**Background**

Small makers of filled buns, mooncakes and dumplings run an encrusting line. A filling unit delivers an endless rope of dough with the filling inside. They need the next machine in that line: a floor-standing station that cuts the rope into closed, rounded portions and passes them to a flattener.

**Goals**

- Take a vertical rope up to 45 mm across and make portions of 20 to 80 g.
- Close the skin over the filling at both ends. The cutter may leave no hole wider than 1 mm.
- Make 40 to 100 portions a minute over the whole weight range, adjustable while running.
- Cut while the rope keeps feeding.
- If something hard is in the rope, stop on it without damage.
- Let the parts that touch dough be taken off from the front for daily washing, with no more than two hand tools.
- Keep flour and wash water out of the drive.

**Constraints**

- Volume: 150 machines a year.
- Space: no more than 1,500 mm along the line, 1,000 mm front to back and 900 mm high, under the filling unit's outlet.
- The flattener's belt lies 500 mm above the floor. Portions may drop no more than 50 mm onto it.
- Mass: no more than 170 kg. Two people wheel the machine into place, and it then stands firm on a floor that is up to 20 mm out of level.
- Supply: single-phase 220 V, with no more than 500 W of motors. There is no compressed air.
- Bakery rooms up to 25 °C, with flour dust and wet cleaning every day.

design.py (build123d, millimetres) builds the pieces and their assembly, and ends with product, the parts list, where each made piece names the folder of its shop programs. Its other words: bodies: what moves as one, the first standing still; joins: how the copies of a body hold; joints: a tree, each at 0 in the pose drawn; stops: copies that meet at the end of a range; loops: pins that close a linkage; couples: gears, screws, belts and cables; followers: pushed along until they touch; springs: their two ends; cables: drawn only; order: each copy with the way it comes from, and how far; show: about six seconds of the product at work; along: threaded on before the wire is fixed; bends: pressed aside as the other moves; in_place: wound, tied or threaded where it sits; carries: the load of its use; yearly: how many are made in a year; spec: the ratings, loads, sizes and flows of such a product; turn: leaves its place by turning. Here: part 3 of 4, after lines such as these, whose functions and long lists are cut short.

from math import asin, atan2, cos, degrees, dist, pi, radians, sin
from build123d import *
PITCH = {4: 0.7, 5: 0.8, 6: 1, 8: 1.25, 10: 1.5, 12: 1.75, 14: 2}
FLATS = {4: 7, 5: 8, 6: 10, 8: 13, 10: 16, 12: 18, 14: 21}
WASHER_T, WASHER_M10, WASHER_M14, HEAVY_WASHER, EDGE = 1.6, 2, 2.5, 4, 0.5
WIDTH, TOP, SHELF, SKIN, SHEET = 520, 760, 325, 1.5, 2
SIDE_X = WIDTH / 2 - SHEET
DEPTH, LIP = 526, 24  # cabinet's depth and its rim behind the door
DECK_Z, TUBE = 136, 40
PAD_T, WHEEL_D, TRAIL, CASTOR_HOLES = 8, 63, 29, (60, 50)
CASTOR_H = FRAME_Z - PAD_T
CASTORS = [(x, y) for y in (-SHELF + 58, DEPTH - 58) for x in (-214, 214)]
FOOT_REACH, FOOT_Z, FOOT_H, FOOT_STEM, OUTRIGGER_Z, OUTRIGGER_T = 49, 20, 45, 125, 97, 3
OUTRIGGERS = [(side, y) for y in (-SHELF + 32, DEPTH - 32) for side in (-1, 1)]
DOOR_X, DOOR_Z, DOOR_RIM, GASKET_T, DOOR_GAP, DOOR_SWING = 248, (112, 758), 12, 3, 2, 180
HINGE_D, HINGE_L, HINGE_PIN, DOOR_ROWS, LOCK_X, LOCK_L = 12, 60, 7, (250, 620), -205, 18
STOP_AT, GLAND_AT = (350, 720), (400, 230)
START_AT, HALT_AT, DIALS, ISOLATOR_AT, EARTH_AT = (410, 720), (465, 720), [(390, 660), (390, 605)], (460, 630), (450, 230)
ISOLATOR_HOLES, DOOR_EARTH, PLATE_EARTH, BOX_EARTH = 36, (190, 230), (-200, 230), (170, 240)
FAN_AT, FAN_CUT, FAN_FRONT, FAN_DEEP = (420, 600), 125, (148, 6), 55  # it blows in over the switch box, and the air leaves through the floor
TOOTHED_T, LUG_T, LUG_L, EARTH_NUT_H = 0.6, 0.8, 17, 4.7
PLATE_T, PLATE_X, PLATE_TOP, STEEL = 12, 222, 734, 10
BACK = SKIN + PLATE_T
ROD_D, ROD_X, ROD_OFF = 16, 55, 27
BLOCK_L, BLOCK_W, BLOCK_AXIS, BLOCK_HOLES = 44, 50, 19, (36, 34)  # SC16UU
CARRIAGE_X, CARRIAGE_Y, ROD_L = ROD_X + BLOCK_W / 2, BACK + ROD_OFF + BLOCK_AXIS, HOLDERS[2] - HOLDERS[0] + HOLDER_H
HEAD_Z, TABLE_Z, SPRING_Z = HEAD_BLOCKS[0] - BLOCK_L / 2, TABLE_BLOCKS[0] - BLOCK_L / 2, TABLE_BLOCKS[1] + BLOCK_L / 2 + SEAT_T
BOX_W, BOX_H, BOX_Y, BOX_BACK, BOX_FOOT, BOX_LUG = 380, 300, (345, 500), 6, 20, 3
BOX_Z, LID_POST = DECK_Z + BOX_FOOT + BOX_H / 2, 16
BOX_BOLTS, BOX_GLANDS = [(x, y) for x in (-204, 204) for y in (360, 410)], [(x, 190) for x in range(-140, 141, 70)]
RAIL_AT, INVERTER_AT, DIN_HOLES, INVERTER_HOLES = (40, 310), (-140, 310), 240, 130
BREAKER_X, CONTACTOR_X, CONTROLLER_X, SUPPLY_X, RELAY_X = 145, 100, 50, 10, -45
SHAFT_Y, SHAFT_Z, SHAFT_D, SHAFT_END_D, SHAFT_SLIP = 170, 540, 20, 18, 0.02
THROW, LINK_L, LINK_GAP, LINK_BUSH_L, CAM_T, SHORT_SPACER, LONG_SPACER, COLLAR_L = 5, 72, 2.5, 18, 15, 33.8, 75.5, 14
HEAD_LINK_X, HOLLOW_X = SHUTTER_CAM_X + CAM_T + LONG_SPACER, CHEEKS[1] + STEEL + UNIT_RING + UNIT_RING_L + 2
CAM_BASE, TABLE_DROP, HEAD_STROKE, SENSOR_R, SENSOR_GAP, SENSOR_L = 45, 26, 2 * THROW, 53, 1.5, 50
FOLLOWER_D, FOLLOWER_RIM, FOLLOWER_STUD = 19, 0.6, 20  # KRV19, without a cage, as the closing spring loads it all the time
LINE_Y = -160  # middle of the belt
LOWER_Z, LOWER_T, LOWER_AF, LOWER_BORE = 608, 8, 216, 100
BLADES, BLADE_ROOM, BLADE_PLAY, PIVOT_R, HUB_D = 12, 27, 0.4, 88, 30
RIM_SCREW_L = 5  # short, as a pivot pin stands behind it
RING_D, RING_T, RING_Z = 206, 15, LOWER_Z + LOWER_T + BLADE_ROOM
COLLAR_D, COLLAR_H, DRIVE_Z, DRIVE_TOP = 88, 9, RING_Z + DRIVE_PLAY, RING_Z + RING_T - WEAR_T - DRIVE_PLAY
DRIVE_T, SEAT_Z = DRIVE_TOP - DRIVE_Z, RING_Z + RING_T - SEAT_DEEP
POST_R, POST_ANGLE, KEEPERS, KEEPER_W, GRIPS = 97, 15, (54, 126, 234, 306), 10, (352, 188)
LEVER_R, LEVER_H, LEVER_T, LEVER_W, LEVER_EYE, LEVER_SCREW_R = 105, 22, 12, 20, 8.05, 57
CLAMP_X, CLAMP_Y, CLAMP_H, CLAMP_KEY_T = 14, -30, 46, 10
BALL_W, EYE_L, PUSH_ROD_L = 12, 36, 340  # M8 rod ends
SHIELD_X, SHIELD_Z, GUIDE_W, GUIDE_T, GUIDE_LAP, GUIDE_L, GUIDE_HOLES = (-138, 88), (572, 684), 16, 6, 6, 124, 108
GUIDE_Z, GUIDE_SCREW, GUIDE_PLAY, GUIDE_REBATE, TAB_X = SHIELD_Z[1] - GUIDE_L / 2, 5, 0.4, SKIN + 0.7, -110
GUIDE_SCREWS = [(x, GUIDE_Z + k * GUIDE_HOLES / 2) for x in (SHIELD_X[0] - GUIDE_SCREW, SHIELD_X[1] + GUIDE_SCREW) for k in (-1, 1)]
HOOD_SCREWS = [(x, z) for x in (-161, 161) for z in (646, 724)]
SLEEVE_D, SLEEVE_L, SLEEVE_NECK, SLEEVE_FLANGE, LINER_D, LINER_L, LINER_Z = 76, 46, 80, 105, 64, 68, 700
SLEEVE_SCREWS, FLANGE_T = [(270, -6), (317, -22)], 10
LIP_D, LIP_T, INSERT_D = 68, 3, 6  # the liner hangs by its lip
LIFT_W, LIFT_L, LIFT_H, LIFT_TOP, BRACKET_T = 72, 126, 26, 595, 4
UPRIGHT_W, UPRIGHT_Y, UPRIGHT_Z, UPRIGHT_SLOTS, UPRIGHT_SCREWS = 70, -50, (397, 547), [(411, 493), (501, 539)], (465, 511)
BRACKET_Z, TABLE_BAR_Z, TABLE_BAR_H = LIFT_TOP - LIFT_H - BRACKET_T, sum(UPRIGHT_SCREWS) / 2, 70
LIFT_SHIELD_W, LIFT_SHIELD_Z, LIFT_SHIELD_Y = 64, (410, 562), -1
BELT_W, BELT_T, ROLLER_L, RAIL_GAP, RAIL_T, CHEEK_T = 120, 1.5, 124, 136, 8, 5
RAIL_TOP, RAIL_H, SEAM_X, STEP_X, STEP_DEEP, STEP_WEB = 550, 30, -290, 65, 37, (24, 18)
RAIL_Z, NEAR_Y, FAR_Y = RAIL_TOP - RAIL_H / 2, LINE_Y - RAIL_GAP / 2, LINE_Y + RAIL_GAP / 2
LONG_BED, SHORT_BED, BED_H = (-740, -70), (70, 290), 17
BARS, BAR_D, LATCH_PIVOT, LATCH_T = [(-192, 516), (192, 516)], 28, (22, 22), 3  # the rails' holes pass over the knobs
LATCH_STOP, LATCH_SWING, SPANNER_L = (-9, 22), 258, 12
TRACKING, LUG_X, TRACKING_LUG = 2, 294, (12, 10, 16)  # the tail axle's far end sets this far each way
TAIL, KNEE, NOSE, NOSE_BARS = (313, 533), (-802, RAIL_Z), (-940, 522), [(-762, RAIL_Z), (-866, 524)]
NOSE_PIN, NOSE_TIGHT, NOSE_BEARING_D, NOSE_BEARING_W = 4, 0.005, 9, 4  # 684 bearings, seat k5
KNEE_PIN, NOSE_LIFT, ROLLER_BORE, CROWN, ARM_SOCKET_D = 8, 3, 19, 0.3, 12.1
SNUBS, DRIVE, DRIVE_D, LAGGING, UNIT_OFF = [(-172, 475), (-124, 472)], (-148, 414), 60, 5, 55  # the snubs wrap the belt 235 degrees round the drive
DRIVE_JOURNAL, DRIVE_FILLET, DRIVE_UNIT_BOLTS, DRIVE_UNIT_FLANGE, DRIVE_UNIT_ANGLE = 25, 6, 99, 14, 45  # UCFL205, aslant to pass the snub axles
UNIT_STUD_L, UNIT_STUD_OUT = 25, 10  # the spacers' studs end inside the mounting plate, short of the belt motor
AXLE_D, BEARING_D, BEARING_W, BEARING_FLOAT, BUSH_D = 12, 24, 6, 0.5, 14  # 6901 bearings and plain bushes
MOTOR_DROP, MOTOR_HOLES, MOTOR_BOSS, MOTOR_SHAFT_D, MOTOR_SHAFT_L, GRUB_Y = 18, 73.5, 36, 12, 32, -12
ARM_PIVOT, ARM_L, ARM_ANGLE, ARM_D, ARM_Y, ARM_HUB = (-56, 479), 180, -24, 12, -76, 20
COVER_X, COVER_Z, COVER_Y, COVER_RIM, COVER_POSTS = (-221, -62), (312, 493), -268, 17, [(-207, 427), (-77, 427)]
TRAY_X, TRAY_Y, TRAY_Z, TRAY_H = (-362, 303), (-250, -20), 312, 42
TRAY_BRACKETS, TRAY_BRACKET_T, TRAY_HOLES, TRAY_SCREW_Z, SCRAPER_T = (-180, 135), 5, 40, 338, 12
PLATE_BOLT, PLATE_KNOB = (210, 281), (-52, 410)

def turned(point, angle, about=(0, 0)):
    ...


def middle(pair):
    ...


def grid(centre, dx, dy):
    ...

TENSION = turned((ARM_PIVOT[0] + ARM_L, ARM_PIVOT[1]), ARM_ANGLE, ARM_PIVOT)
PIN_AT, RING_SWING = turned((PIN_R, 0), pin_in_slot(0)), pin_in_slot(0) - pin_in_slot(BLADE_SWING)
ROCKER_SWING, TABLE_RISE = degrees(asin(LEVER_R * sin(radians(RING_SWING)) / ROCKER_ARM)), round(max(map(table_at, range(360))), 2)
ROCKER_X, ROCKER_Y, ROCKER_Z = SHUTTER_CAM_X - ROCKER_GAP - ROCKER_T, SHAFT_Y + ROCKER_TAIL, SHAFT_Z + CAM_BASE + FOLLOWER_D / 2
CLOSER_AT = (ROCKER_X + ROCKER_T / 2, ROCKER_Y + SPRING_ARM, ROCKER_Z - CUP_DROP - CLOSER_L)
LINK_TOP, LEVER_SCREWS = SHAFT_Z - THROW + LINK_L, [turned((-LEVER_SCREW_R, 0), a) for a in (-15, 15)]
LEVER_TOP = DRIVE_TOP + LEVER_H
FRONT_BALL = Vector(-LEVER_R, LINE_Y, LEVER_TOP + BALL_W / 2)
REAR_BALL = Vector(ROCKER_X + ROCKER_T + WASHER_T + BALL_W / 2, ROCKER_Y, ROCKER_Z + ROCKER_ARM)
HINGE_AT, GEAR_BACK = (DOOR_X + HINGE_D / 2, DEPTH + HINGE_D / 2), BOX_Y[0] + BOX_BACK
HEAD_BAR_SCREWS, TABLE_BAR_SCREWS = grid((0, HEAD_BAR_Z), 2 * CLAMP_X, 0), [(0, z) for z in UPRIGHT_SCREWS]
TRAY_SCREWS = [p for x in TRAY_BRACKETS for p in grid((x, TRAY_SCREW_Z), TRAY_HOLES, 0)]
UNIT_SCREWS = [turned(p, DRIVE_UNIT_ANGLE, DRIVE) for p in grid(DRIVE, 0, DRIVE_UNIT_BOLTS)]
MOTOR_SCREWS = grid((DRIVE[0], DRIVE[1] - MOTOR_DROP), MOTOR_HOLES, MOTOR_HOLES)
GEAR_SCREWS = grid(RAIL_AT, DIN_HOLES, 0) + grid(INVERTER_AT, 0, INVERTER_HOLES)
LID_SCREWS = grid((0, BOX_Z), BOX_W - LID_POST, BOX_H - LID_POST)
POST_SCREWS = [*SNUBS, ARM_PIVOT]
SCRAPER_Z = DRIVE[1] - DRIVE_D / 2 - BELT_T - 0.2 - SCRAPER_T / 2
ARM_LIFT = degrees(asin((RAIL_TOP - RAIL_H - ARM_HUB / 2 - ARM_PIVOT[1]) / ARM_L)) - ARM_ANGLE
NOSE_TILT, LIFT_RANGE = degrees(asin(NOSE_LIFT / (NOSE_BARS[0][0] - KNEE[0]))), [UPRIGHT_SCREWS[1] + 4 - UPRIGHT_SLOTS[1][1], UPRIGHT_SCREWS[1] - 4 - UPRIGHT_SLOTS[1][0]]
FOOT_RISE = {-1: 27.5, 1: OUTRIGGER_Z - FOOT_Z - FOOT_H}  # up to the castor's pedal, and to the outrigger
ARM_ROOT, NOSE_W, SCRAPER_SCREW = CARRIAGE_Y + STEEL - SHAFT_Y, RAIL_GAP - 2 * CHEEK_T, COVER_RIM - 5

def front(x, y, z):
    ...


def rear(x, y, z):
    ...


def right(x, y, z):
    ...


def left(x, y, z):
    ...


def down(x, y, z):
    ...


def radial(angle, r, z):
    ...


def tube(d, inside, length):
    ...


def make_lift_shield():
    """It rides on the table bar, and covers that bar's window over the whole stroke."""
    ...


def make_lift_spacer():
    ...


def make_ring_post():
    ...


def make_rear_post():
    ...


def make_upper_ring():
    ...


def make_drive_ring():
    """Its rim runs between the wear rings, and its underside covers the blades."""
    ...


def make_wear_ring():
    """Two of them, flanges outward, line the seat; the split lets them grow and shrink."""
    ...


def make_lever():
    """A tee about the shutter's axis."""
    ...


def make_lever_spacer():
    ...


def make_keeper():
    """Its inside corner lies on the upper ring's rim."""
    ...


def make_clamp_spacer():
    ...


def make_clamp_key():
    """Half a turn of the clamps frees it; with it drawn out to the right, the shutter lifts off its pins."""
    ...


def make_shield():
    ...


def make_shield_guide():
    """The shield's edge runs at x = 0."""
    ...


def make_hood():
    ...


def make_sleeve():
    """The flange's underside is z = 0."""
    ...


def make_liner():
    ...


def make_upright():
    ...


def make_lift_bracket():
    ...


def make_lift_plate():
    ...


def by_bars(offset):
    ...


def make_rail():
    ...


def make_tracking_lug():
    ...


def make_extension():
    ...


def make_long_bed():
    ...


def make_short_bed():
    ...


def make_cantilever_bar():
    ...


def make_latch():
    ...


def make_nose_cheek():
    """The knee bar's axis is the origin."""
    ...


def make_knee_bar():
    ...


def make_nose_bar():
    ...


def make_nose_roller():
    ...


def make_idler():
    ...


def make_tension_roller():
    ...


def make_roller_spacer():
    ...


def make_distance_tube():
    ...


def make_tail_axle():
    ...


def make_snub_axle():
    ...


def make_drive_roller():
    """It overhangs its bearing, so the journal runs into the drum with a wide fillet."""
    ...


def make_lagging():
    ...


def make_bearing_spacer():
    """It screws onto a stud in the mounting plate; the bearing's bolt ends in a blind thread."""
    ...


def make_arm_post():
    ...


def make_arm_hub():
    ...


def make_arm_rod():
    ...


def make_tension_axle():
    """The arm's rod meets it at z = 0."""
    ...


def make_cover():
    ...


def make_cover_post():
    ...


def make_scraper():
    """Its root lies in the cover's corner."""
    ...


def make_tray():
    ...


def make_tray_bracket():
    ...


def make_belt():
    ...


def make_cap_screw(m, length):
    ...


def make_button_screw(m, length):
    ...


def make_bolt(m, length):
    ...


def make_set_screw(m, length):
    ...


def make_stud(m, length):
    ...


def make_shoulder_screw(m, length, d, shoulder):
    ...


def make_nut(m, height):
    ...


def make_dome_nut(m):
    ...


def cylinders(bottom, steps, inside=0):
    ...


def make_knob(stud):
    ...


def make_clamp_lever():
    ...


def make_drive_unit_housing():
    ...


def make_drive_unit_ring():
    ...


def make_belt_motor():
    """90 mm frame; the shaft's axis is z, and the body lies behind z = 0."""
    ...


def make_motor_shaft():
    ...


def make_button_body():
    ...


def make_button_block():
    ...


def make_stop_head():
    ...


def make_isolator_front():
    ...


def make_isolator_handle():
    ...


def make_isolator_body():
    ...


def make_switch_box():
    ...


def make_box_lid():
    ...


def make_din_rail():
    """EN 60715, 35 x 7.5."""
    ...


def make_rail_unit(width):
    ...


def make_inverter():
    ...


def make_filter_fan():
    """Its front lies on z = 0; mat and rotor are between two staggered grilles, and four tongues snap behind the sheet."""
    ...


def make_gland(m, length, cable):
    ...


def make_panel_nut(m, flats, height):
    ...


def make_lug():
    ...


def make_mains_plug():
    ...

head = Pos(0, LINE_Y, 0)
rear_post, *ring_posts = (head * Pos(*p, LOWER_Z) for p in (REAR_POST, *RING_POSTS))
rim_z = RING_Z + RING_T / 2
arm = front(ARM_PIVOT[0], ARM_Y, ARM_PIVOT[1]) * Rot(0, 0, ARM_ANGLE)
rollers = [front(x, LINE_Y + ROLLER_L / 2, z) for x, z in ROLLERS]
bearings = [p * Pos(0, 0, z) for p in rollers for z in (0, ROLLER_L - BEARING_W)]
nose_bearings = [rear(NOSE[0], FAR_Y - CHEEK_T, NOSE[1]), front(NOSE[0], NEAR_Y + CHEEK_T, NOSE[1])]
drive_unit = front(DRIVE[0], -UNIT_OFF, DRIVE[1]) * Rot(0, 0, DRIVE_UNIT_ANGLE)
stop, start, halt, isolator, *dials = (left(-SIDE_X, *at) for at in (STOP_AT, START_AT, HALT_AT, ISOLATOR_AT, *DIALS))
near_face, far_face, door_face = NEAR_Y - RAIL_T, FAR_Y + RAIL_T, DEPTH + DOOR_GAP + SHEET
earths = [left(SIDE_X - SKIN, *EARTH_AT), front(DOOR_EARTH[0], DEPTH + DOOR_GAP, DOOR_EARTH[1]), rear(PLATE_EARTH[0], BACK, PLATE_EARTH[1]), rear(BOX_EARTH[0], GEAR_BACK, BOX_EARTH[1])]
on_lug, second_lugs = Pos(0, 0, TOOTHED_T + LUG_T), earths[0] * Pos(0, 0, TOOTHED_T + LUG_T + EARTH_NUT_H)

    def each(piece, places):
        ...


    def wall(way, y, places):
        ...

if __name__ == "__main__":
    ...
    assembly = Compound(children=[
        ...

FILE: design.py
        *each(make_ring_post(), [p * Pos(0, 0, LOWER_T) for p in ring_posts]),  # Ring post
        *each(make_bolt(5, 45), [p * down(0, 0, 0) for p in ring_posts]),  # Ring bolt
        rear_post * Pos(0, 0, LOWER_T) * make_rear_post(),  # Rear post-1
        rear_post * down(0, 0, 0) * make_bolt(8, 45),  # Rear post bolt-1
        head * Pos(0, 0, RING_Z) * make_upper_ring(),  # Upper ring-1
        *each(make_wear_ring(), [head * Pos(0, 0, SEAT_Z), head * down(0, 0, RING_Z + RING_T)]),  # Wear ring
        head * Pos(0, 0, DRIVE_Z) * make_drive_ring(),  # Drive ring-1
        *each(make_lever_spacer(), [head * Pos(*p, DRIVE_TOP) for p in LEVER_SCREWS]),  # Lever spacer

        head * Pos(0, 0, LEVER_TOP - LEVER_T) * make_lever(),  # Lever-1
        *each(make_cap_screw(8, 30), [head * Pos(*p, LEVER_TOP) for p in LEVER_SCREWS]),  # Lever screw, thread lock
        *each(make_keeper(), [head * Rot(0, 0, a) * front(RING_D / 2, 0, RING_Z + RING_T) for a in KEEPERS]),  # Keeper
        *each(make_button_screw(5, 16), [head * radial(a, RING_D / 2 + 8, rim_z) for a in KEEPERS]),  # Keeper screw, thread lock
        head * radial(270, RING_D / 2, rim_z) * make_cap_screw(5, RIM_SCREW_L),  # Rim screw, thread lock-1
        *each(make_shoulder_screw(6, 11, 8, 12), [head * radial(a, RING_D / 2, rim_z) for a in GRIPS]),  # Grip screw, thread lock
        Pos(0, CLAMP_Y, LOWER_Z + LOWER_T) * make_clamp_key(),  # Clamp key-1
        *each(make_clamp_spacer(), [Pos(x, CLAMP_Y, LOWER_Z + LOWER_T + CLAMP_KEY_T) for x in (-CLAMP_X, CLAMP_X)]),  # Clamp spacer
        Pos(-CLAMP_X, CLAMP_Y, LOWER_Z + LOWER_T + CLAMP_H) * make_clamp_lever(),  # Clamp lever-1
        Pos(CLAMP_X, CLAMP_Y, LOWER_Z + LOWER_T + CLAMP_H) * make_bolt(8, 70),  # Clamp screw-1
        front(0, -0.35, -0.3) * make_shield(),  # Shield-1
        *each(make_shield_guide(), [front(SHIELD_X[0], 0, GUIDE_Z) * Rot(0, 0, 180), front(SHIELD_X[1], 0, GUIDE_Z)]),  # Shield guide
        *each(make_cap_screw(4, 16), wall(front, -GUIDE_T, GUIDE_SCREWS)),  # Guide screw
        Pos(0, 0, TOP) * make_hood(),  # Hood-1
        *each(make_cap_screw(6, 12), wall(front, -SHEET, HOOD_SCREWS)),  # Hood screw, thread lock
        head * Pos(0, 0, TOP) * make_sleeve(),  # Sleeve-1
        head * Pos(0, 0, LINER_Z) * make_liner(),  # Liner-1
        *each(cylinders(-5, [(INSERT_D, 5)], 5), [head * radial(a, SLEEVE_D / 2 - 0.5, TOP + z) for a, z in SLEEVE_SCREWS]),  # Sleeve insert
        *each(make_set_screw(5, 8), [head * radial(a, LINER_D / 2 + 8, TOP + z) for a, z in SLEEVE_SCREWS]),  # Sleeve screw
        front(0, LIFT_SHIELD_Y, 0) * make_lift_shield(),  # Lift shield-1
        Pos(0, UPRIGHT_Y, TABLE_BAR_Z) * make_lift_spacer(),  # Lift spacer-1
        front(0, UPRIGHT_Y, UPRIGHT_Z[0]) * make_upright(),  # Upright-1
        head * Pos(0, 0, BRACKET_Z) * make_lift_bracket(),  # Lift bracket-1
        down(0, LINE_Y, LIFT_TOP) * Rot(0, 0, 90) * make_lift_plate(),  # Lift plate-1
        *each(make_bolt(8, 70), wall(front, UPRIGHT_Y - RAIL_T - WASHER_T, TABLE_BAR_SCREWS)),  # Upright bolt
        *each(make_cantilever_bar(), wall(front, 0, BARS)),  # Cantilever bar
        *each(make_stud(10, 30), wall(rear, PLATE_T, BARS)),  # Cantilever stud, thread lock
        *each(make_rail(), [front(0, y, 0) for y in (NEAR_Y, far_face)]),  # Rail
        *each(make_extension(), [front(0, y, RAIL_Z) for y in (NEAR_Y, far_face)]),  # Extension
        down(middle(LONG_BED), LINE_Y, RAIL_TOP - 0.5) * make_long_bed(),  # Long bed-1
        down(middle(SHORT_BED), LINE_Y, RAIL_TOP - 0.5) * make_short_bed(),  # Short bed-1
        *each(make_latch(), wall(front, near_face, BARS)),  # Latch
        *each(make_shoulder_screw(5, 7, 6, 4), wall(front, near_face, by_bars(LATCH_PIVOT))),  # Latch screw, thread lock
        *each(make_cap_screw(4, 6), wall(front, near_face, by_bars(LATCH_STOP))),  # Latch stop, thread lock
        *each(make_knob(20), [*wall(front, near_face - LATCH_T, BARS), *wall(front, near_face, NOSE_BARS[:1]), *wall(front, NEAR_Y, NOSE_BARS[1:]), *wall(rear, far_face, NOSE_BARS[:1]), *wall(front, NEAR_Y - WASHER_T, SNUBS)]),  # Knob
        front(PLATE_KNOB[0], 0, PLATE_KNOB[1]) * make_knob(12),  # Plate knob-1
        *each(make_nose_cheek(), [front(KNEE[0], y, KNEE[1]) for y in (NEAR_Y + CHEEK_T, FAR_Y)]),  # Nose cheek
        front(KNEE[0], FAR_Y - CHEEK_T, KNEE[1]) * make_knee_bar(),  # Knee bar-1
        *each(make_nose_bar(), wall(front, FAR_Y - CHEEK_T, NOSE_BARS)),  # Nose bar
        front(NOSE[0], FAR_Y - 0.2, NOSE[1]) * make_nose_roller(),  # Nose roller-1
        *each(tube(5.6, NOSE_PIN, NOSE_BEARING_W), nose_bearings),  # Nose inner ring
        *each(tube(NOSE_BEARING_D, 5.7, NOSE_BEARING_W), nose_bearings),  # Nose outer ring
        *each(make_shoulder_screw(6, 11, KNEE_PIN, 10), [*wall(front, NEAR_Y, [KNEE]), *wall(rear, FAR_Y, [KNEE])]),  # Knee pin, thread lock
        *each(make_button_screw(6, 20), [*wall(front, near_face, [TAIL]), *wall(rear, FAR_Y, NOSE_BARS[1:])]),  # Rail screw
        rear(TAIL[0], far_face, TAIL[1]) * make_cap_screw(6, 20),  # Tracking screw-1
        Pos(LUG_X, far_face + TRACKING_LUG[1] / 2, TAIL[1]) * make_tracking_lug(),  # Tracking lug-1
        left(TAIL[0] - FLATS[6] / 2 - 25, far_face + TRACKING_LUG[1] / 2, TAIL[1]) * make_set_screw(6, 25),  # Jack screw-1
        front(TAIL[0], FAR_Y, TAIL[1]) * make_tail_axle(),  # Tail axle-1
        *each(make_snub_axle(), wall(front, 0, SNUBS)),  # Snub axle
        front(ARM_PIVOT[0], 0, ARM_PIVOT[1]) * make_arm_post(),  # Arm post-1
        *each(make_stud(8, 25), wall(rear, PLATE_T, POST_SCREWS)),  # Post stud, thread lock
        *each(make_idler(), rollers[:3]),  # Idler
        rollers[3] * make_tension_roller(),  # Tension roller-1
        *each(tube(15.8, AXLE_D, BEARING_W), bearings),  # Inner ring
        *each(tube(BEARING_D, 15.9, BEARING_W), bearings),  # Outer ring
        *each(make_distance_tube(), [p * Pos(0, 0, BEARING_W) for p in rollers]),  # Distance tube
        *each(make_roller_spacer(), [p * Pos(0, 0, z) for p in rollers for z in ((ROLLER_L - RAIL_GAP) / 2, ROLLER_L)]),  # Roller spacer
        arm * make_arm_hub(),  # Arm hub-1
        arm * right(22, 0, 0) * make_arm_rod(),  # Arm rod-1
        arm * Pos(ARM_L, 0, 0) * make_tension_axle(),  # Tension axle-1
        front(TENSION[0], NEAR_Y, TENSION[1]) * tube(20, 10.5, WASHER_M10),  # Axle washer-1
        front(TENSION[0], NEAR_Y - WASHER_M10, TENSION[1]) * make_dome_nut(10),  # Axle nut-1
        front(DRIVE[0], BACK, DRIVE[1]) * make_belt_motor(),  # Belt gearmotor-1
        front(DRIVE[0], BACK, DRIVE[1]) * make_motor_shaft(),  # Belt gearmotor shaft-1
        *each(make_cap_screw(6, 80), wall(rear, BACK + 70, MOTOR_SCREWS)),  # Motor screw
        front(DRIVE[0], 0, DRIVE[1]) * make_drive_roller(),  # Drive roller-1
        front(DRIVE[0], LINE_Y + ROLLER_L / 2, DRIVE[1]) * make_lagging(),  # Lagging-1
        right(DRIVE[0] + MOTOR_SHAFT_D / 2 - 1 + 5, GRUB_Y, DRIVE[1]) * make_set_screw(4, 5),  # Roller set screw, thread lock-1
        *each(make_bearing_spacer(), wall(front, 0, UNIT_SCREWS)),  # Bearing spacer
        *each(make_stud(10, UNIT_STUD_L), wall(rear, UNIT_STUD_OUT, UNIT_SCREWS)),  # Spacer stud, thread lock
        drive_unit * make_drive_unit_housing(),  # Roller bearing unit-1
        drive_unit * make_drive_unit_ring(),  # Roller bearing unit ring-1
        *each(tube(28, 15, WASHER_M14), wall(front, -UNIT_OFF - DRIVE_UNIT_FLANGE, UNIT_SCREWS)),  # Roller bearing washer
        *each(make_bolt(14, 30), wall(front, -UNIT_OFF - DRIVE_UNIT_FLANGE - WASHER_M14, UNIT_SCREWS)),  # Roller bearing bolt
        front(0, LINE_Y, 0) * make_belt(),  # Belt-1
        *each(make_cover_post(), wall(front, 0, COVER_POSTS)),  # Cover post
        *each(make_stud(6, 25), wall(rear, PLATE_T, COVER_POSTS)),  # Cover post stud, thread lock
        rear(middle(COVER_X), COVER_Y, middle(COVER_Z)) * make_cover(),  # Cover-1
        *each(make_bolt(5, 16), wall(front, COVER_Y, COVER_POSTS)),  # Cover bolt
        Pos(COVER_X[1] - SHEET, COVER_Y + SHEET, SCRAPER_Z) * make_scraper(),  # Scraper-1
        right(COVER_X[1], COVER_Y + SCRAPER_SCREW, SCRAPER_Z) * make_bolt(5, 16),  # Scraper bolt-1
        Pos(middle(TRAY_X), middle(TRAY_Y), TRAY_Z) * make_tray(),  # Tray-1
        *each(make_tray_bracket(), [Pos(x, 0, TRAY_Z) for x in TRAY_BRACKETS]),  # Tray bracket
        *each(make_cap_screw(6, 16), wall(front, -TRAY_BRACKET_T, TRAY_SCREWS)),  # Bracket screw
        stop * make_button_body(),  # Emergency stop-1
        stop * make_stop_head(),  # Emergency stop head-1
        stop * make_button_block(),  # Emergency stop contacts-1
        start * make_button_body(),  # Start button-1
        start * cylinders(9, [(18, 6)]),  # Start button cap-1
        start * make_button_block(),  # Start button contacts-1
        halt * make_button_body(),  # Stop button-1
        halt * cylinders(9, [(18, 6)]),  # Stop button cap-1
        halt * make_button_block(),  # Stop button contacts-1
        *each(make_button_body(), dials),  # Rate dial
        *each(cylinders(5, [(18, 20)]), dials),  # Rate dial knob
        *each(make_button_block(), dials),  # Rate dial potentiometer
        isolator * make_isolator_front(),  # Isolator front-1
        isolator * make_isolator_handle(),  # Isolator handle-1
        isolator * Pos(0, 0, -SKIN) * make_isolator_body(),  # Isolator-1
        *each(make_cap_screw(4, 16), [isolator * Pos(*p, 5) for p in grid((0, 0), ISOLATOR_HOLES, ISOLATOR_HOLES)]),  # Isolator screw
        Location() * make_switch_box(),  # Switch box-1

        rear(0, BOX_Y[1], BOX_Z) * make_box_lid(),  # Switch box lid-1
        *each(make_cap_screw(5, 10), wall(rear, BOX_Y[1], LID_SCREWS)),  # Lid screw, thread lock
        *each(make_bolt(6, 16), [Pos(*p, DECK_Z + BOX_LUG) for p in BOX_BOLTS]),  # Box bolt
        *each(make_nut(6, 5.2), [down(*p, DECK_Z - SHEET) for p in BOX_BOLTS]),  # Box nut
        *each(make_gland(16, 8, 8), wall(front, BOX_Y[0], BOX_GLANDS)),  # Box gland
        rear(RAIL_AT[0], GEAR_BACK, RAIL_AT[1]) * make_din_rail(),  # DIN rail-1
        rear(BREAKER_X, GEAR_BACK, RAIL_AT[1]) * make_rail_unit(36),  # Breaker-1
        rear(CONTACTOR_X, GEAR_BACK, RAIL_AT[1]) * make_rail_unit(45),  # Contactor-1
        rear(CONTROLLER_X, GEAR_BACK, RAIL_AT[1]) * make_rail_unit(45),  # Belt speed controller-1
        rear(SUPPLY_X, GEAR_BACK, RAIL_AT[1]) * make_rail_unit(22.5),  # Power supply-1

        rear(RELAY_X, GEAR_BACK, RAIL_AT[1]) * make_rail_unit(72),  # Logic relay-1
        rear(INVERTER_AT[0], GEAR_BACK, INVERTER_AT[1]) * make_inverter(),  # Inverter-1
        *each(make_cap_screw(4, 10), wall(rear, GEAR_BACK + 1, GEAR_SCREWS[:2])),  # Carrier screw, thread lock
        *each(make_cap_screw(4, 10), wall(rear, GEAR_BACK + 4, GEAR_SCREWS[2:])),  # Electrics screw
        right(SIDE_X, *FAN_AT) * make_filter_fan(),  # Filter fan-1
        right(SIDE_X, *GLAND_AT) * make_gland(20, 10, 10),  # Cable gland-1
        left(SIDE_X - SKIN, *GLAND_AT) * make_panel_nut(20, 26, 6),  # Cable gland nut-1
        right(SIDE_X, *EARTH_AT) * make_button_screw(5, 16),  # Earth stud-1
        *each(make_button_screw(5, 10), [earths[1] * down(0, 0, -SHEET), earths[2] * on_lug, earths[3] * on_lug]),  # Earth screw
        *each(tube(10, 5.3, TOOTHED_T), earths),  # Toothed washer
        *each(make_lug(), [*[p * Pos(0, 0, TOOTHED_T) * Rot(0, 0, -90) for p in earths], *[second_lugs * Pos(0, 0, k * LUG_T) * Rot(0, 0, a) for k, a in enumerate((180, 0, 90))]]),  # Earth lug
        *each(make_nut(5, EARTH_NUT_H), [earths[0] * on_lug, earths[1] * on_lug, second_lugs * Pos(0, 0, 3 * LUG_T)]),  # Earth nut
        left(150, DEPTH + 110, 18.5) * make_mains_plug(),  # Mains plug-1
    ])


STAINLESS, ACETAL, MILD = "stainless steel 304", "acetal (POM)", "mild steel S235"
UP, DOWN, FRONT, REAR, LEFT, RIGHT = [0, 0, 1], [0, 0, -1], [0, -1, 0], [0, 1, 0], [-1, 0, 0], [1, 0, 0]


def made(material, finish, *names):
    return {n: {"folder": n.lower().replace(" ", "_"), "material": material, "finish": finish} for n in names}


def bought(name, material="stainless steel 304", finish="stainless steel", **more):
    return {"bought": name, "material": material, "finish": finish, **more}


def thread(m, start, end, male=False, pitch=None):
    return {"male": male, "d": m, "pitch": pitch or PITCH[m], "from": start, "to": end}


def c(name, last=1, first=1):
    """The names of a piece's copies."""
    return [f"{name}-{k}" for k in range(first, last + 1)]


def one(*names):
    return [n if n[0] == "@" or n[-1].isdigit() else n + "-1" for n in names]


def put(names, way=None, travel=40):
    names = one(names) if isinstance(names, str) else names
    return {"put": names, "from": way, "travel": travel} if way else {"put": names}


def led(names, *moves):
    return {"put": names, "path": list(moves)}


def group(name, *steps):
    return {"group": name, "steps": list(steps)}


def join(kind, first, second):
    """Each of the first to its own of the second, or all to one."""
    first, second = (one(n) if isinstance(n, str) else n for n in (first, second))
    return [[a, second[k * len(second) // len(first)], kind] for k, a in enumerate(first)]


def hinge(name, on, at, axis, **more):
    return {"name": name, "type": "hinge", "on": on, "moves": name, "at": list(at), "axis": axis, **more}


def slide(name, at, axis, ends, **more):
    return {"name": name, "type": "slide", "on": "frame", "moves": name, "at": list(at), "axis": axis, "range": ends, **more}


def on_line(place):
    return place[0], LINE_Y, place[1]


def on_blade(k, point, z):
    x, y = turned(point, 360 / BLADES * k)
    return [x, y + LINE_Y, z]


def toward(angle):
    return [*turned((1, 0), angle), 0]


def bearings_into(name, roller_copy, k):
    far, near = (one(f"Inner ring-{n}", f"Outer ring-{n}") for n in (2 * k - 1, 2 * k))
    return group(name, put(roller_copy), put(far, REAR), put(f"Distance tube-{k}", FRONT, ROLLER_L), put(near, FRONT))


def wire(d, finish, *points):
    """Each point is a place, the way that the cable runs there, and its body if that moves."""
    return {"d": d, "finish": finish, "through": [[*(body or ["frame"]), list(at), way] for at, way, *body in points]}


def into_box(k):
    x, z = BOX_GLANDS[k]
    return ((x, BOX_Y[0] - 35, z), REAR), ((x, GEAR_BACK + 10, z), REAR)


def terminal(x, side):
    """A lead arrives at the top (1) or the bottom (-1) of a unit on the DIN rail."""
    return (x, GEAR_BACK + 50, RAIL_AT[1] + 40 * side), [0, 0, -side]


def jumper(d, finish, start, end, side):
    return wire(d, finish, (terminal(start, side)[0], [0, 0, side]), terminal(end, side))


CASTOR = "swivel castor with brake, 63 x 25 nylon, plate 77 x 67, 80 kg"
FOOT = "levelling foot M12 x 125, base 70, 500 kg"
WORM = "worm gearmotor 040 with torque arm, 10:1, hollow shaft 18, 0.37 kW 230 V three-phase, 137 rpm, 22 N m, thermal cut-out"
BELT_MOTOR = "speed-control gear motor 90 mm, 230 V 60 W, 7.5:1, 180 rpm, 2.7 N m, with capacitor and thermal cut-out"
UNIT, ROD_END = "stainless two-bolt flange bearing SUCFL204, bore 20, with grub screws", "stainless rod end SI8, M8 female, ISO 12240-4"
DRIVE_UNIT = "stainless two-bolt flange bearing SUCFL205, bore 25, with grub screws"
STOP, START = "latching mushroom stop switch for a 22 mm hole, head 30, 2 NC, 240 V 3 A, IP66", "push button switch for a 22 mm hole, 1 NO, 240 V 3 A, IP66"
HALT, BOX = "push button switch for a 22 mm hole, 1 NC, 240 V 3 A, IP66", "steel switch box 380 x 300 x 155, IP65, with gasketed lid, mounting plate and feet"
DIAL, ISOLATOR = "sealed panel potentiometer 22 mm, 10 kOhm, IP66", "two-pole main switch 230 V 16 A, sealed front 48 x 48, IP65"
HINGE, LOCK = "stainless weld-on hinge 12 x 60 with a loose pin, 30 kg a pair", "stainless quarter-turn cabinet lock M22, double-bit key, cranked tongue, IP65"
LEFT_END = "stainless rod end SIL8, M8 left-hand female, ISO 12240-4"
GLAND = "nylon cable gland M20 with lock nut, for a 10 mm cord"
BARREL, RING_NUT = [thread(22, [0, 0, -13], [0, 0, 0], True, 1.5)], [thread(22, [0, 0, -13], [0, 0, -SKIN], pitch=1.5)]
SCREWS = {
    "ISO4017 M6x10": ["Castor bolt, thread lock", "Blanking bolt, thread lock"], "ISO4017 M6x16": ["Box bolt"], "ISO4017 M5x16": ["Cover bolt", "Scraper bolt"], "ISO4017 M5x45": ["Ring bolt"],
    "ISO4017 M8x12": ["Plate bolt, thread lock"], "ISO4017 M8x45": ["Rear post bolt"], "ISO4017 M8x70": ["Upright bolt", "Clamp screw"], "ISO4017 M10x25": ["Camshaft bearing bolt"], "ISO4017 M10x45": ["Journal bolt, thread lock"],
    "ISO4017 M10x55": ["Gearbox bolt, thread lock"], "ISO4017 M12x140": ["Preload screw"], "ISO4017 M14x30": ["Roller bearing bolt"],
    "ISO4762 M4x6": ["Latch stop, thread lock"], "ISO4762 M4x10": ["Carrier screw, thread lock", "Electrics screw"], "ISO4762 M4x16": ["Guide screw", "Isolator screw"],
    "ISO4762 M5x10": ["Lid screw, thread lock"], "ISO4762 M5x20": ["Bush screw, thread lock"], "ISO4762 M6x12": ["Hood screw, thread lock"], "ISO4762 M6x16": ["Bracket screw"], "ISO4762 M6x20": ["Tracking screw"],
    "ISO4762 M6x80": ["Motor screw"], "ISO4762 M8x20": ["Shaft screw, thread lock"], "ISO4762 M8x25": ["Bar screw, thread lock", "Rocker pin, thread lock"],
    "ISO4762 M8x30": ["Lever screw, thread lock"], "ISO4762 M8x50": ["Holder screw"],
    "ROD M6x25": ["Cover post stud, thread lock"], "ROD M8x25": ["Post stud, thread lock"], "ROD M10x25": ["Spacer stud, thread lock"], "ROD M10x30": ["Cantilever stud, thread lock"],
    "ISO7380 M5x10": ["Earth screw"], "ISO7380 M5x16": ["Keeper screw, thread lock", "Earth stud"], "ISO7380 M6x12": ["End screw, thread lock"], "ISO7380 M6x20": ["Rail screw"],
    "ISO4026 M4x5": ["Roller set screw, thread lock"], "ISO4026 M6x8": ["Collar screw, thread lock"], "ISO4026 M6x16": ["Rod set screw, thread lock"], "ISO4026 M6x25": ["Jack screw"],
    "half-length taper grooved pin 6 x 26, ISO 8745": ["Drive pin"], "half-length taper grooved pin 6 x 16, ISO 8745": ["Locating pin"],
    "ISO4032 M5": ["Earth nut"], "ISO4032 M6": ["Box nut", "Blanking nut"], "ISO4032 M8": ["Follower nut, thread lock"], "ISO4032 M12": ["Weld nut"],
    "ISO4035 M8": ["Lock nut", "Rocker nut, thread lock"], "ISO4035 M8x1": ["Sensor nut"], "ISO4035 M10": ["Pin nut"], "ISO4035 M12": ["Preload lock nut"],
    "DIN1587 M10": ["Axle nut"], "ISO7089 M8": ["Washer"], "ISO7089 M10": ["Axle washer", "Bearing washer"], "ISO7089 M14": ["Roller bearing washer"], "INSERT M5x5": ["Sleeve insert"],
    "large washer ISO7093 M6, 18 x 1.6": ["End washer"], "heavy washer DIN 6340 M8, 23 x 4": ["Shaft washer"], "heavy washer DIN 6340 M10, 28 x 4": ["Rocker washer"],
    "toothed lock washer DIN 6798 M5": ["Toothed washer"], "BEARING 6901": ["Inner ring", "Outer ring"], "BEARING 684": ["Nose inner ring", "Nose outer ring"]}
BLACK_SCREWS = {"Rim screw, thread lock": "ISO4762 M5x5", "Sleeve screw": "ISO4026 M5x8"}
INSIDE_X, EARTH, GREY = SKIN - SIDE_X, "green yellow plastic", "grey rubber"
RAIL_UNITS = one("Breaker", "Contactor", "Belt speed controller", "Power supply", "Logic relay")
CORD_END, LOOM_END = ((SIDE_X - 30, *GLAND_AT), LEFT), ((INSIDE_X + 85, 420, 560), UP)

product = {
    "name": "Shutter cutting and rounding station of a food encrusting machine",
    "yearly": 150,
    "pieces": {
        **made(STAINLESS, "stainless steel", "Deck", "Side tube", "Cross tube", "Castor pad", "Outrigger", "Cabinet front", "Left side", "Right side", "Door",
               "Head bar", "Table bar", "Push rod", "Lower plate", "Pivot pin", "Ring post", "Upper ring", "Lever", "Lever spacer", "Keeper", "Clamp spacer", "Shield", "Hood", "Upright",
               "Lift bracket", "Lift plate", "Cantilever bar", "Rail", "Extension", "Long bed", "Short bed", "Latch", "Nose cheek", "Knee bar", "Nose bar",
               "Nose roller", "Tail axle", "Snub axle", "Arm post", "Tension roller", "Roller spacer", "Distance tube", "Arm hub", "Arm rod", "Tension axle",
               "Bearing spacer", "Cover", "Cover post", "Tray", "Tray bracket", "Short spacer", "Long spacer", "Torque spacer", "Drive roller",
               "Drive ring", "Clamp key", "Lift shield", "Lift spacer", "Tracking lug", "Rear post"),
        **made(MILD, "grey paint", "Mounting plate", "Cheek", "Spring shoe", "Preload block"),
        **made(MILD, "zinc steel", "Head carriage", "Table carriage", "Head arm", "Table arm", "Rocker"),
        **made("steel C45", "blackened steel", "Camshaft", "Eccentric", "Shutter cam", "Table cam", "Rocker journal"),
        **made("spring steel", "bright steel", "Return spring"),
        **made("spring steel", "zinc steel", "Closing spring"),
        **made("aluminium 6061-T6", "aluminium", "Rod holder", "Link"),
        **made(ACETAL, "white plastic", "Sleeve", "Liner", "Idler", "Scraper", "Wear ring", "Spring seat", "Spring cup"),
        **made(ACETAL, "grey plastic", "Shield guide"),
        **made(ACETAL, "#9fd3d8 plastic", "Blade"),
        **made("rubber NBR", "white rubber", "Lagging"),
        **made("foam", "black foam", "Gasket"),
        **{n: bought(size) for size, names in SCREWS.items() for n in names},
        **{n: bought(size, finish="blackened steel") for n, size in BLACK_SCREWS.items()},
        "Belt": bought("endless food conveyor belt, polyurethane on polyester, 120 x 1.5", "TPU", "#8fb0d0 plastic", flexible=True),
        "Foot stem": bought(FOOT, threads=[thread(12, [0, 0, 0], [0, 0, FOOT_STEM], True)]),
        "Foot pad": bought(FOOT, "PA6", "black plastic"),
        "Castor plate": bought(CASTOR, "zinc steel", "zinc steel"),
        "Castor fork": bought(CASTOR, "zinc steel", "zinc steel"),
        "Castor wheel": bought(CASTOR, "PA6", "#e9e8d8 plastic"),
        "Small plug": bought("snap-in blanking plug for a 6 mm hole", "PA6", "black plastic"),
        "Large plug": bought("snap-in blanking plug for a 10 mm hole", "PA6", "black plastic"),
        "Guide rod": bought(f"linear shaft 16 h6 x {ROD_L}, induction hardened 60 HRC, ground", "bearing steel", "ground steel"),
        "Ball bush": bought("linear ball bearing block SC16UU", "aluminium", "aluminium", grams=200,
                            threads=[thread(5, [x, 0, z], [x, -12, z]) for x, z in grid((0, 0), *BLOCK_HOLES)]),
        "Cam follower": bought("cam follower KRV19, full-complement needle roller 19 x 11, stud M8, 5.5 kN", "bearing steel", "bright steel", threads=[thread(8, [0, 0, -FOLLOWER_STUD], [0, 0, -10], True)]),
        "Key": bought("square-ended key 6 x 6, 14 long, ISO 773", "steel C45", "bright steel"),
        "Gearmotor key": bought("round-ended key 6 x 6, 32 long, ISO 773", "steel C45", "bright steel"),
        "Worm gearmotor": bought(WORM, "aluminium", "blue paint", grams=8300),
        "Gearmotor hollow shaft": bought(WORM, "steel C45", "bright steel"),
        "Belt gearmotor": bought(BELT_MOTOR, "aluminium", "grey paint", grams=4500),
        "Belt gearmotor shaft": bought(BELT_MOTOR, "steel C45", "bright steel"),
        "Bearing unit": bought(UNIT, grams=390),
        "Bearing unit ring": bought(UNIT, "bearing steel", "bright steel"),
        "Roller bearing unit": bought(DRIVE_UNIT, grams=535),
        "Roller bearing unit ring": bought(DRIVE_UNIT, "bearing steel", "bright steel"),
        **{f"Big end {ring} ring": bought("sealed ball bearing 6008 C3, 40 x 68 x 15", "bearing steel", "bright steel") for ring in ("inner", "outer")},
        "Link bush": bought("plain sleeve bush 12 x 14 x 18, plastic", "PA6", "dark grey plastic"),
        "Rocker bush": bought("sintered bronze bush 16 x 22 x 25", "sintered bronze SINT-A50, oil-soaked", "bronze"),
        "Spring pin": bought("ISO2338 8x60", "hardened steel", "ground steel"),
        "Set collar": bought("set collar DIN 705 A, 20 x 32 x 14", "zinc steel", "zinc steel", threads=[thread(6, [16, 0, COLLAR_L / 2], [SHAFT_D / 2, 0, COLLAR_L / 2])]),
        "Shutter sensor": bought("inductive proximity sensor M8 x 1, 50 long, 24 V, range 2.5, IP67, with lead", threads=[thread(8, [0, 0, 0], [0, 0, -SENSOR_L], True, 1)]),
        "Lever pin": bought("ball lock pin 8 x 25, button head, stainless, 28 kN double shear"),
        "Link pin, thread lock": bought("shoulder screw 12 x 20, M10, ISO 7379", threads=[thread(10, [0, 0, 0], [0, 0, -16], True)]),
        "Pivot bush": bought("flanged plain bush 12 x 14 x 9, flange 20, acetal", ACETAL, "dark grey plastic"),
        "Hinge pin": bought(HINGE),
        "Hinge leaf": bought(HINGE),
        "Door lock": bought(LOCK, threads=[thread(22, [0, 0, -LOCK_L], [0, 0, 0], True, 1.5)]),
        "Door lock nut": bought(LOCK, threads=[thread(22, [0, 0, 0], [0, 0, 5], pitch=1.5)]),
        "Door lock tongue": bought(LOCK),
        "Rod end": bought(ROD_END, threads=[thread(8, [EYE_L, 0, 0], [EYE_L - 16, 0, 0])]),
        "Rod end ball": bought(ROD_END, "bearing steel", "chrome"),
        "Left-hand rod end": bought(LEFT_END, threads=[thread(8, [EYE_L, 0, 0], [EYE_L - 16, 0, 0])]),
        "Left-hand rod end ball": bought(LEFT_END, "bearing steel", "chrome"),
        "Left-hand lock nut": bought("thin nut M8 left-hand, DIN 439", threads=[thread(8, [0, 0, 0], [0, 0, 4])]),
        "Latch screw, thread lock": bought("low shoulder screw 6 x 4, M5", finish="blackened steel", threads=[thread(5, [0, 0, 0], [0, 0, -7], True)]),
        "Knee pin, thread lock": bought("shoulder screw 8 x 10, M6, ISO 7379", threads=[thread(6, [0, 0, 0], [0, 0, -11], True)]),
        "Grip screw, thread lock": bought("shoulder screw 8 x 12, M6, ISO 7379", threads=[thread(6, [0, 0, 0], [0, 0, -11], True)]),
        "Clamp lever": bought("clamping lever M8 x 70, lever 45 mm", "zinc", "black paint", threads=[thread(8, [0, 0, 0], [0, 0, -70], True)]),
        **{name: bought(f"star knob 27, M6x{stud} stud", "PA6-GF30", "black plastic", threads=[thread(6, [0, 0, 0], [0, 0, -stud], True)]) for name, stud in (("Knob", 20), ("Plate knob", 12))},
        "Emergency stop": bought(STOP, "PA6", "black plastic", threads=BARREL),
        "Emergency stop head": bought(STOP, "PA6", "#b8202e plastic"),
        "Emergency stop contacts": bought(STOP, "PA6", "grey plastic", threads=RING_NUT),
        "Start button": bought(START, "PA6", "black plastic", threads=BARREL),
        "Start button cap": bought(START, "PA6", "green plastic"),
        "Start button contacts": bought(START, "PA6", "grey plastic", threads=RING_NUT),
        "Stop button": bought(HALT, "PA6", "black plastic", threads=BARREL),
        "Stop button cap": bought(HALT, "PA6", "black plastic"),
        "Stop button contacts": bought(HALT, "PA6", "grey plastic", threads=RING_NUT),
        "Rate dial": bought(DIAL, "PA6", "black plastic", threads=BARREL),
        "Rate dial knob": bought(DIAL, "PA6", "black plastic"),
        "Rate dial potentiometer": bought(DIAL, "PA6", "grey plastic", threads=RING_NUT),
        "Isolator front": bought(ISOLATOR, "ABS", "grey plastic"),
        "Isolator handle": bought(ISOLATOR, "ABS", "black plastic"),
        "Isolator": bought(ISOLATOR, "PA6", "black plastic", threads=[thread(4, [*p, 0], [*p, -12]) for p in grid((0, 0), ISOLATOR_HOLES, ISOLATOR_HOLES)]),
        "Switch box": bought(BOX, MILD, "light grey paint", grams=5500, threads=[  # its holes are made on fitting
            thread(m, [x, BOX_Y[0], z], [x, GEAR_BACK, z], pitch=pitch) for m, pitch, places in ((16, 1.5, BOX_GLANDS), (5, None, [BOX_EARTH]), (4, None, GEAR_SCREWS)) for x, z in places]
            + [thread(5, [x, BOX_Y[1] - SHEET, z], [x, BOX_Y[1] - SHEET - 12, z]) for x, z in LID_SCREWS]),
        "Switch box lid": bought(BOX, MILD, "light grey paint", grams=1400),
        "Box gland": bought("sealing nylon gland M16 with a short thread, for an 8 mm cable, IP68", "PA6", "black plastic", threads=[thread(16, [0, 0, 0], [0, 0, -8], True, 1.5)]),
        "Belt speed controller": bought("speed control unit for a 60 W gear motor, 230 V, with inputs for run and a remote dial, for DIN rail", "PC-ABS V0", "grey plastic", grams=200),
        "Power supply": bought("power supply 230 V to 24 V 15 W, for DIN rail", "PC-ABS V0", "grey plastic", grams=100),
        "Logic relay": bought("programmable logic relay 24 V, 8 inputs, 4 relay outputs, for DIN rail", "PC-ABS V0", "grey plastic", grams=200),
        "DIN rail": bought("DIN rail 35 x 7.5, 256 long", "zinc steel", "zinc steel"),
        "Breaker": bought("circuit breaker with 30 mA residual-current trip, 2-pole, C10, 230 V, for DIN rail", "PA6 V0", "white plastic", grams=220),
        "Contactor": bought("contactor 9 A, 3-pole + 1 NO, coil 230 V, for DIN rail", "PA6 V0", "grey plastic", grams=320),
        "Inverter": bought("frequency inverter 0.4 kW, 230 V single-phase in, three-phase out", "PC-ABS V0", "dark grey plastic", grams=800),
        "Filter fan": bought("filter fan 24 V 4 W, 65 m3/h through its mat, guarded, IP54, snap-in for a 125 x 125 cut-out", "ABS V0", "light grey plastic", grams=400),
        "Cable gland": bought(GLAND, "PA6", "black plastic", threads=[thread(20, [0, 0, 0], [0, 0, -10], True, 1.5)]),
        "Cable gland nut": bought(GLAND, "PA6", "black plastic", threads=[thread(20, [0, 0, 0], [0, 0, 6], pitch=1.5)]),
        "Earth lug": bought("bare crimp ring terminal M5, 1.5 mm2", "copper, tinned", "tin"),
        "Mains plug": bought("earthed mains plug 250 V 16 A on a rubber cord 3 x 1.5 mm2", "PVC", "black plastic")},
    "bodies": {
        "frame": one("Deck"),
        "camshaft": one("Camshaft", "Shutter cam", "Table cam", "Eccentric", "Big end inner ring", "Gearmotor hollow shaft", "Gearmotor key", "Long spacer", "Set collar", "Collar screw, thread lock")
        + c("Bearing unit ring", 2) + c("Key", 3) + c("Short spacer", 2) + c("Shaft washer", 2) + c("Shaft screw, thread lock", 2),
        "link": one("Link", "Link bush", "Big end outer ring"),
        "head": one("Head carriage", "Head arm", "Head bar", "Link pin, thread lock", "Pin nut", "Shield", "Lower plate", "Upper ring", "Clamp key", "Clamp lever", "Clamp screw", "Rim screw, thread lock")
        + c("Ball bush", 4) + c("Bush screw, thread lock", 16) + c("Bar screw, thread lock", 2) + c("Locating pin", 2) + c("Clamp spacer", 2) + c("Pivot pin", BLADES)
        + c("Ring post", 2) + c("Ring bolt", 2) + one("Rear post", "Rear post bolt") + c("Wear ring", 2) + c("Keeper", 4) + c("Keeper screw, thread lock", 4) + c("Grip screw, thread lock", 2),
        "table": one("Table carriage", "Table arm", "Table bar", "Cam follower", "Follower nut, thread lock", "Washer-1", "Lift shield", "Lift spacer") + c("Ball bush", 8, 5)
        + c("Bush screw, thread lock", 32, 17) + c("Bar screw, thread lock", 4, 3) + c("Spring seat", 2) + c("Upright bolt", 2) + c("Washer", 5, 4),
        "lift": one("Upright", "Lift bracket", "Lift plate"),
        "rocker": one("Rocker", "Rocker bush", "Spring pin", "Cam follower-2", "Rocker nut, thread lock", "Rocker pin, thread lock", "Left-hand rod end ball") + c("Washer", 3, 2),
        "spring cup": one("Spring cup"),
        "push rod": one("Push rod", "Rod end", "Lock nut", "Left-hand rod end", "Left-hand lock nut"),
        "drive ring": one("Drive ring", "Lever", "Lever pin", "Rod end ball") + c("Drive pin", BLADES) + c("Lever spacer", 2) + c("Lever screw, thread lock", 2),
        **{f"blade {k}": [f"Blade-{k}"] for k in range(1, BLADES + 1)},
        "drive roller": one("Drive roller", "Lagging", "Roller set screw, thread lock", "Belt gearmotor shaft", "Roller bearing unit ring"),
        **{name: [f"Idler-{k}"] + c("Outer ring", 2 * k, 2 * k - 1) for k, name in enumerate(("tail roller", "snub 1", "snub 2"), 1)},
        "nose": one("Knee bar", "Knob-3", "Knob-4", "Knob-5", "Rail screw-2") + c("Nose cheek", 2) + c("Nose bar", 2) + c("Nose outer ring", 2) + c("Knee pin, thread lock", 2),
        "nose roller": one("Nose roller") + c("Nose inner ring", 2), "latch 1": one("Latch-1"), "latch 2": one("Latch-2"),
        "tension arm": one("Arm hub", "Arm rod", "Tension axle", "Axle washer", "Axle nut", "Distance tube-4") + c("Pivot bush", 2) + c("Inner ring", 8, 7) + c("Roller spacer", 8, 7),
        "tension roller": one("Tension roller") + c("Outer ring", 8, 7),
        **{f"swivel {k}": [f"Castor fork-{k}"] for k in range(1, 5)},
        **{f"wheel {k}": [f"Castor wheel-{k}"] for k in range(1, 5)},
        **{f"foot {k}": [f"Foot stem-{k}", f"Foot pad-{k}"] for k in range(1, 5)},
        "door": one("Door", "Gasket", "Earth screw-1", "Toothed washer-2", "Earth lug-2", "Earth nut-2") + c("Hinge leaf", 4, 3) + c("Hinge pin", 2) + c("Door lock", 2) + c("Door lock nut", 2),
        **{f"lock {k}": [f"Door lock tongue-{k}"] for k in (1, 2)}, **{f"dial {k}": [f"Rate dial knob-{k}"] for k in (1, 2)},
        "stop": one("Emergency stop head"), "start": one("Start button cap"), "halt": one("Stop button cap"), "isolator": one("Isolator handle")},

    "joins": [  # all welds are TIG
        *[j for n in c("Side tube", 2) for j in join("weld", c("Cross tube", 3), n)],
        *join("weld", one("Castor pad-1", "Castor pad-3", "Castor pad-2", "Castor pad-4"), c("Side tube", 2)),
        *join("weld", c("Side tube", 2) + c("Cross tube", 3) + c("Outrigger", 4) + one("Cabinet front", "Left side", "Right side"), "Deck"),
        *join("weld", c("Weld nut", 4), c("Outrigger", 4)),
        *join("weld", one("Left side", "Right side"), "Cabinet front"),
        *join("weld", c("Cheek", 2), "Mounting plate"),
        *join("weld", one("Head arm", "Table arm"), one("Head carriage", "Table carriage")),
        *join("weld", one("Upright", "Lift plate"), "Lift bracket"),
        *join("weld", c("Rail", 2) + c("Extension", 2), "Long bed"),
        *join("weld", c("Rail", 2), "Short bed"),
        *join("weld", c("Extension", 2), c("Rail", 2)),
        *join("weld", one("Arm hub", "Tension axle"), "Arm rod"),
        *join("weld", one("Preload block", "Tracking lug"), one("Cheek-1", "Rail-2")),
        *join("weld", c("Hinge leaf", 4), one("Right side", "Door")),
        *join("press", c("Locating pin", 2), "Lower plate"),
        *join("press", c("Sleeve insert", 2), "Sleeve"),  # set in hot
        *join("press", c("Pivot pin", BLADES), "Upper ring"),
        *join("press", c("Drive pin", BLADES), "Drive ring"),
        *join("press", c("Pivot bush", 2), "Arm hub"),
        *join("press", "Big end inner ring", "Eccentric"),
        *join("press", one("Big end outer ring", "Link bush"), "Link"),
        *join("press", one("Rocker bush", "Spring pin"), "Rocker"),
        *join("press", c("Nose inner ring", 2), "Nose roller"),
        *join("glue", c("Nose outer ring", 2), c("Nose cheek", 2)[::-1]),  # retaining compound
        *join("press", c("Outer ring", 8), c("Idler", 3) + one("Tension roller")),
        *join("glue", one("Lagging", "Gasket"), one("Drive roller", "Door")),
        *join("snap", "Lever pin", "Lever"),
        *join("snap", c("Small plug", 2) + c("Large plug", 3), one("Cabinet front") * 4 + one("Right side")),
        *join("snap", RAIL_UNITS, "DIN rail"),
        *join("snap", "Filter fan", "Right side"),
        *join("rests", one("Tray", "Tray", "Sleeve"), c("Tray bracket", 2) + one("Hood"))],
    "joints": [
        hinge("camshaft", "frame", (0, SHAFT_Y, SHAFT_Z), RIGHT),
        hinge("link", "camshaft", (HEAD_LINK_X + CAM_T / 2, SHAFT_Y, SHAFT_Z - THROW), RIGHT),
        slide("head", (0, BACK + ROD_OFF, HEAD_Z), UP, [0, HEAD_STROKE]),
        slide("table", (0, BACK + ROD_OFF, TABLE_Z), UP, [-TABLE_DROP, TABLE_RISE]),
        slide("lift", (0, UPRIGHT_Y, TABLE_BAR_Z), UP, LIFT_RANGE, on="table", holds_by=one("Washer-4", "Upright")),
        hinge("rocker", "frame", (ROCKER_X, ROCKER_Y, ROCKER_Z), RIGHT, range=[-ROCKER_SWING, 0]),
        hinge("spring cup", "rocker", (*CLOSER_AT[:2], ROCKER_Z), RIGHT, range=[0, ROCKER_SWING]),
        hinge("drive ring", "head", (0, LINE_Y, DRIVE_Z), UP),
        hinge("push rod", "drive ring", FRONT_BALL, REAR, type="ball"),
        *[hinge(f"blade {k + 1}", "head", on_blade(k, (PIVOT_R, 0), RING_Z - BLADE_ROOM / 2), UP) for k in range(BLADES)],
        hinge("drive roller", "frame", on_line(DRIVE), FRONT),
        *[hinge(name, "frame", on_line(at), FRONT) for name, at in zip(("tail roller", "snub 1", "snub 2"), (TAIL, *SNUBS))],
        hinge("nose", "frame", on_line(KNEE), FRONT, range=[-NOSE_TILT, NOSE_TILT], holds_by=one("Knob-3", "Extension")),
        hinge("nose roller", "nose", on_line(NOSE), FRONT),
        *[hinge(f"latch {k}", "frame", (x, NEAR_Y - RAIL_T, z), FRONT, range=[0, LATCH_SWING], holds_by=one(f"Knob-{k}", f"Latch-{k}")) for k, (x, z) in enumerate(by_bars(LATCH_PIVOT), 1)],
        hinge("tension arm", "frame", (ARM_PIVOT[0], ARM_Y, ARM_PIVOT[1]), FRONT, range=[-2, ARM_LIFT], holds_by="load"),  # it hangs in the belt, and lies in the tray without it
        hinge("tension roller", "tension arm", on_line(TENSION), FRONT),
        *[hinge(f"swivel {k}", "frame", (x, y, CASTOR_H), UP) for k, (x, y) in enumerate(CASTORS, 1)],
        *[hinge(f"wheel {k}", f"swivel {k}", (x - TRAIL, y, WHEEL_D / 2), REAR) for k, (x, y) in enumerate(CASTORS, 1)],
        *[hinge(f"foot {k}", "frame", (side * (WIDTH / 2 + FOOT_REACH), y, OUTRIGGER_Z), DOWN, type="screw", pitch=PITCH[12],
                range=[360 * travel / PITCH[12] for travel in (-FOOT_RISE[side], FOOT_Z)])
          for k, (side, y) in enumerate(OUTRIGGERS, 1)],  # down to the floor; the stems go 55 further and lift the castors off it
        hinge("door", "frame", (*HINGE_AT, DOOR_ROWS[0]), DOWN, range=[0, DOOR_SWING], after={"lock 1": 90, "lock 2": 90}, lifts_off=True),
        *[hinge(f"lock {k}", "door", (LOCK_X, DEPTH, z), REAR, range=[0, 90], holds_by=one(f"Door lock-{k}", f"Door lock tongue-{k}")) for k, z in enumerate(DOOR_ROWS, 1)],
        slide("stop", (-SIDE_X, *STOP_AT), RIGHT, [0, 5]), slide("start", (-SIDE_X, *START_AT), RIGHT, [0, 4]), slide("halt", (-SIDE_X, *HALT_AT), RIGHT, [0, 4]),
        *[hinge(f"dial {k}", "frame", (-SIDE_X, *at), RIGHT, range=[0, 270]) for k, at in enumerate(DIALS, 1)], hinge("isolator", "frame", (-SIDE_X, *ISOLATOR_AT), RIGHT, range=[0, 60])],
    "stops": [{"joint": "tension arm", "at": ARM_LIFT, "between": one("Tension axle", "Rail-2")},
              *[{"joint": "lift", "at": at, "between": one("Upright", "Upright bolt-2")} for at in LIFT_RANGE],
              *[{"joint": f"latch {k}", "at": LATCH_SWING, "between": one(f"Latch-{k}", f"Latch stop, thread lock-{k}")} for k in (1, 2)]],
    "bends": [["Belt-1", copy] for copy in one("Tension roller", "Nose roller", "Nose bar-2", "Lift plate")],
    "loops": [{"between": ["link", "head"], "at": [HEAD_LINK_X + CAM_T / 2, SHAFT_Y, LINK_TOP], "axis": RIGHT},
              {"between": ["push rod", "rocker"], "type": "ball", "at": list(REAR_BALL), "axis": RIGHT},
              *[{"between": [f"blade {k + 1}", "drive ring"], "type": "slot", "at": on_blade(k, PIN_AT, RING_Z - 6), "axis": UP, "along": toward(360 / BLADES * k)} for k in range(BLADES)]],
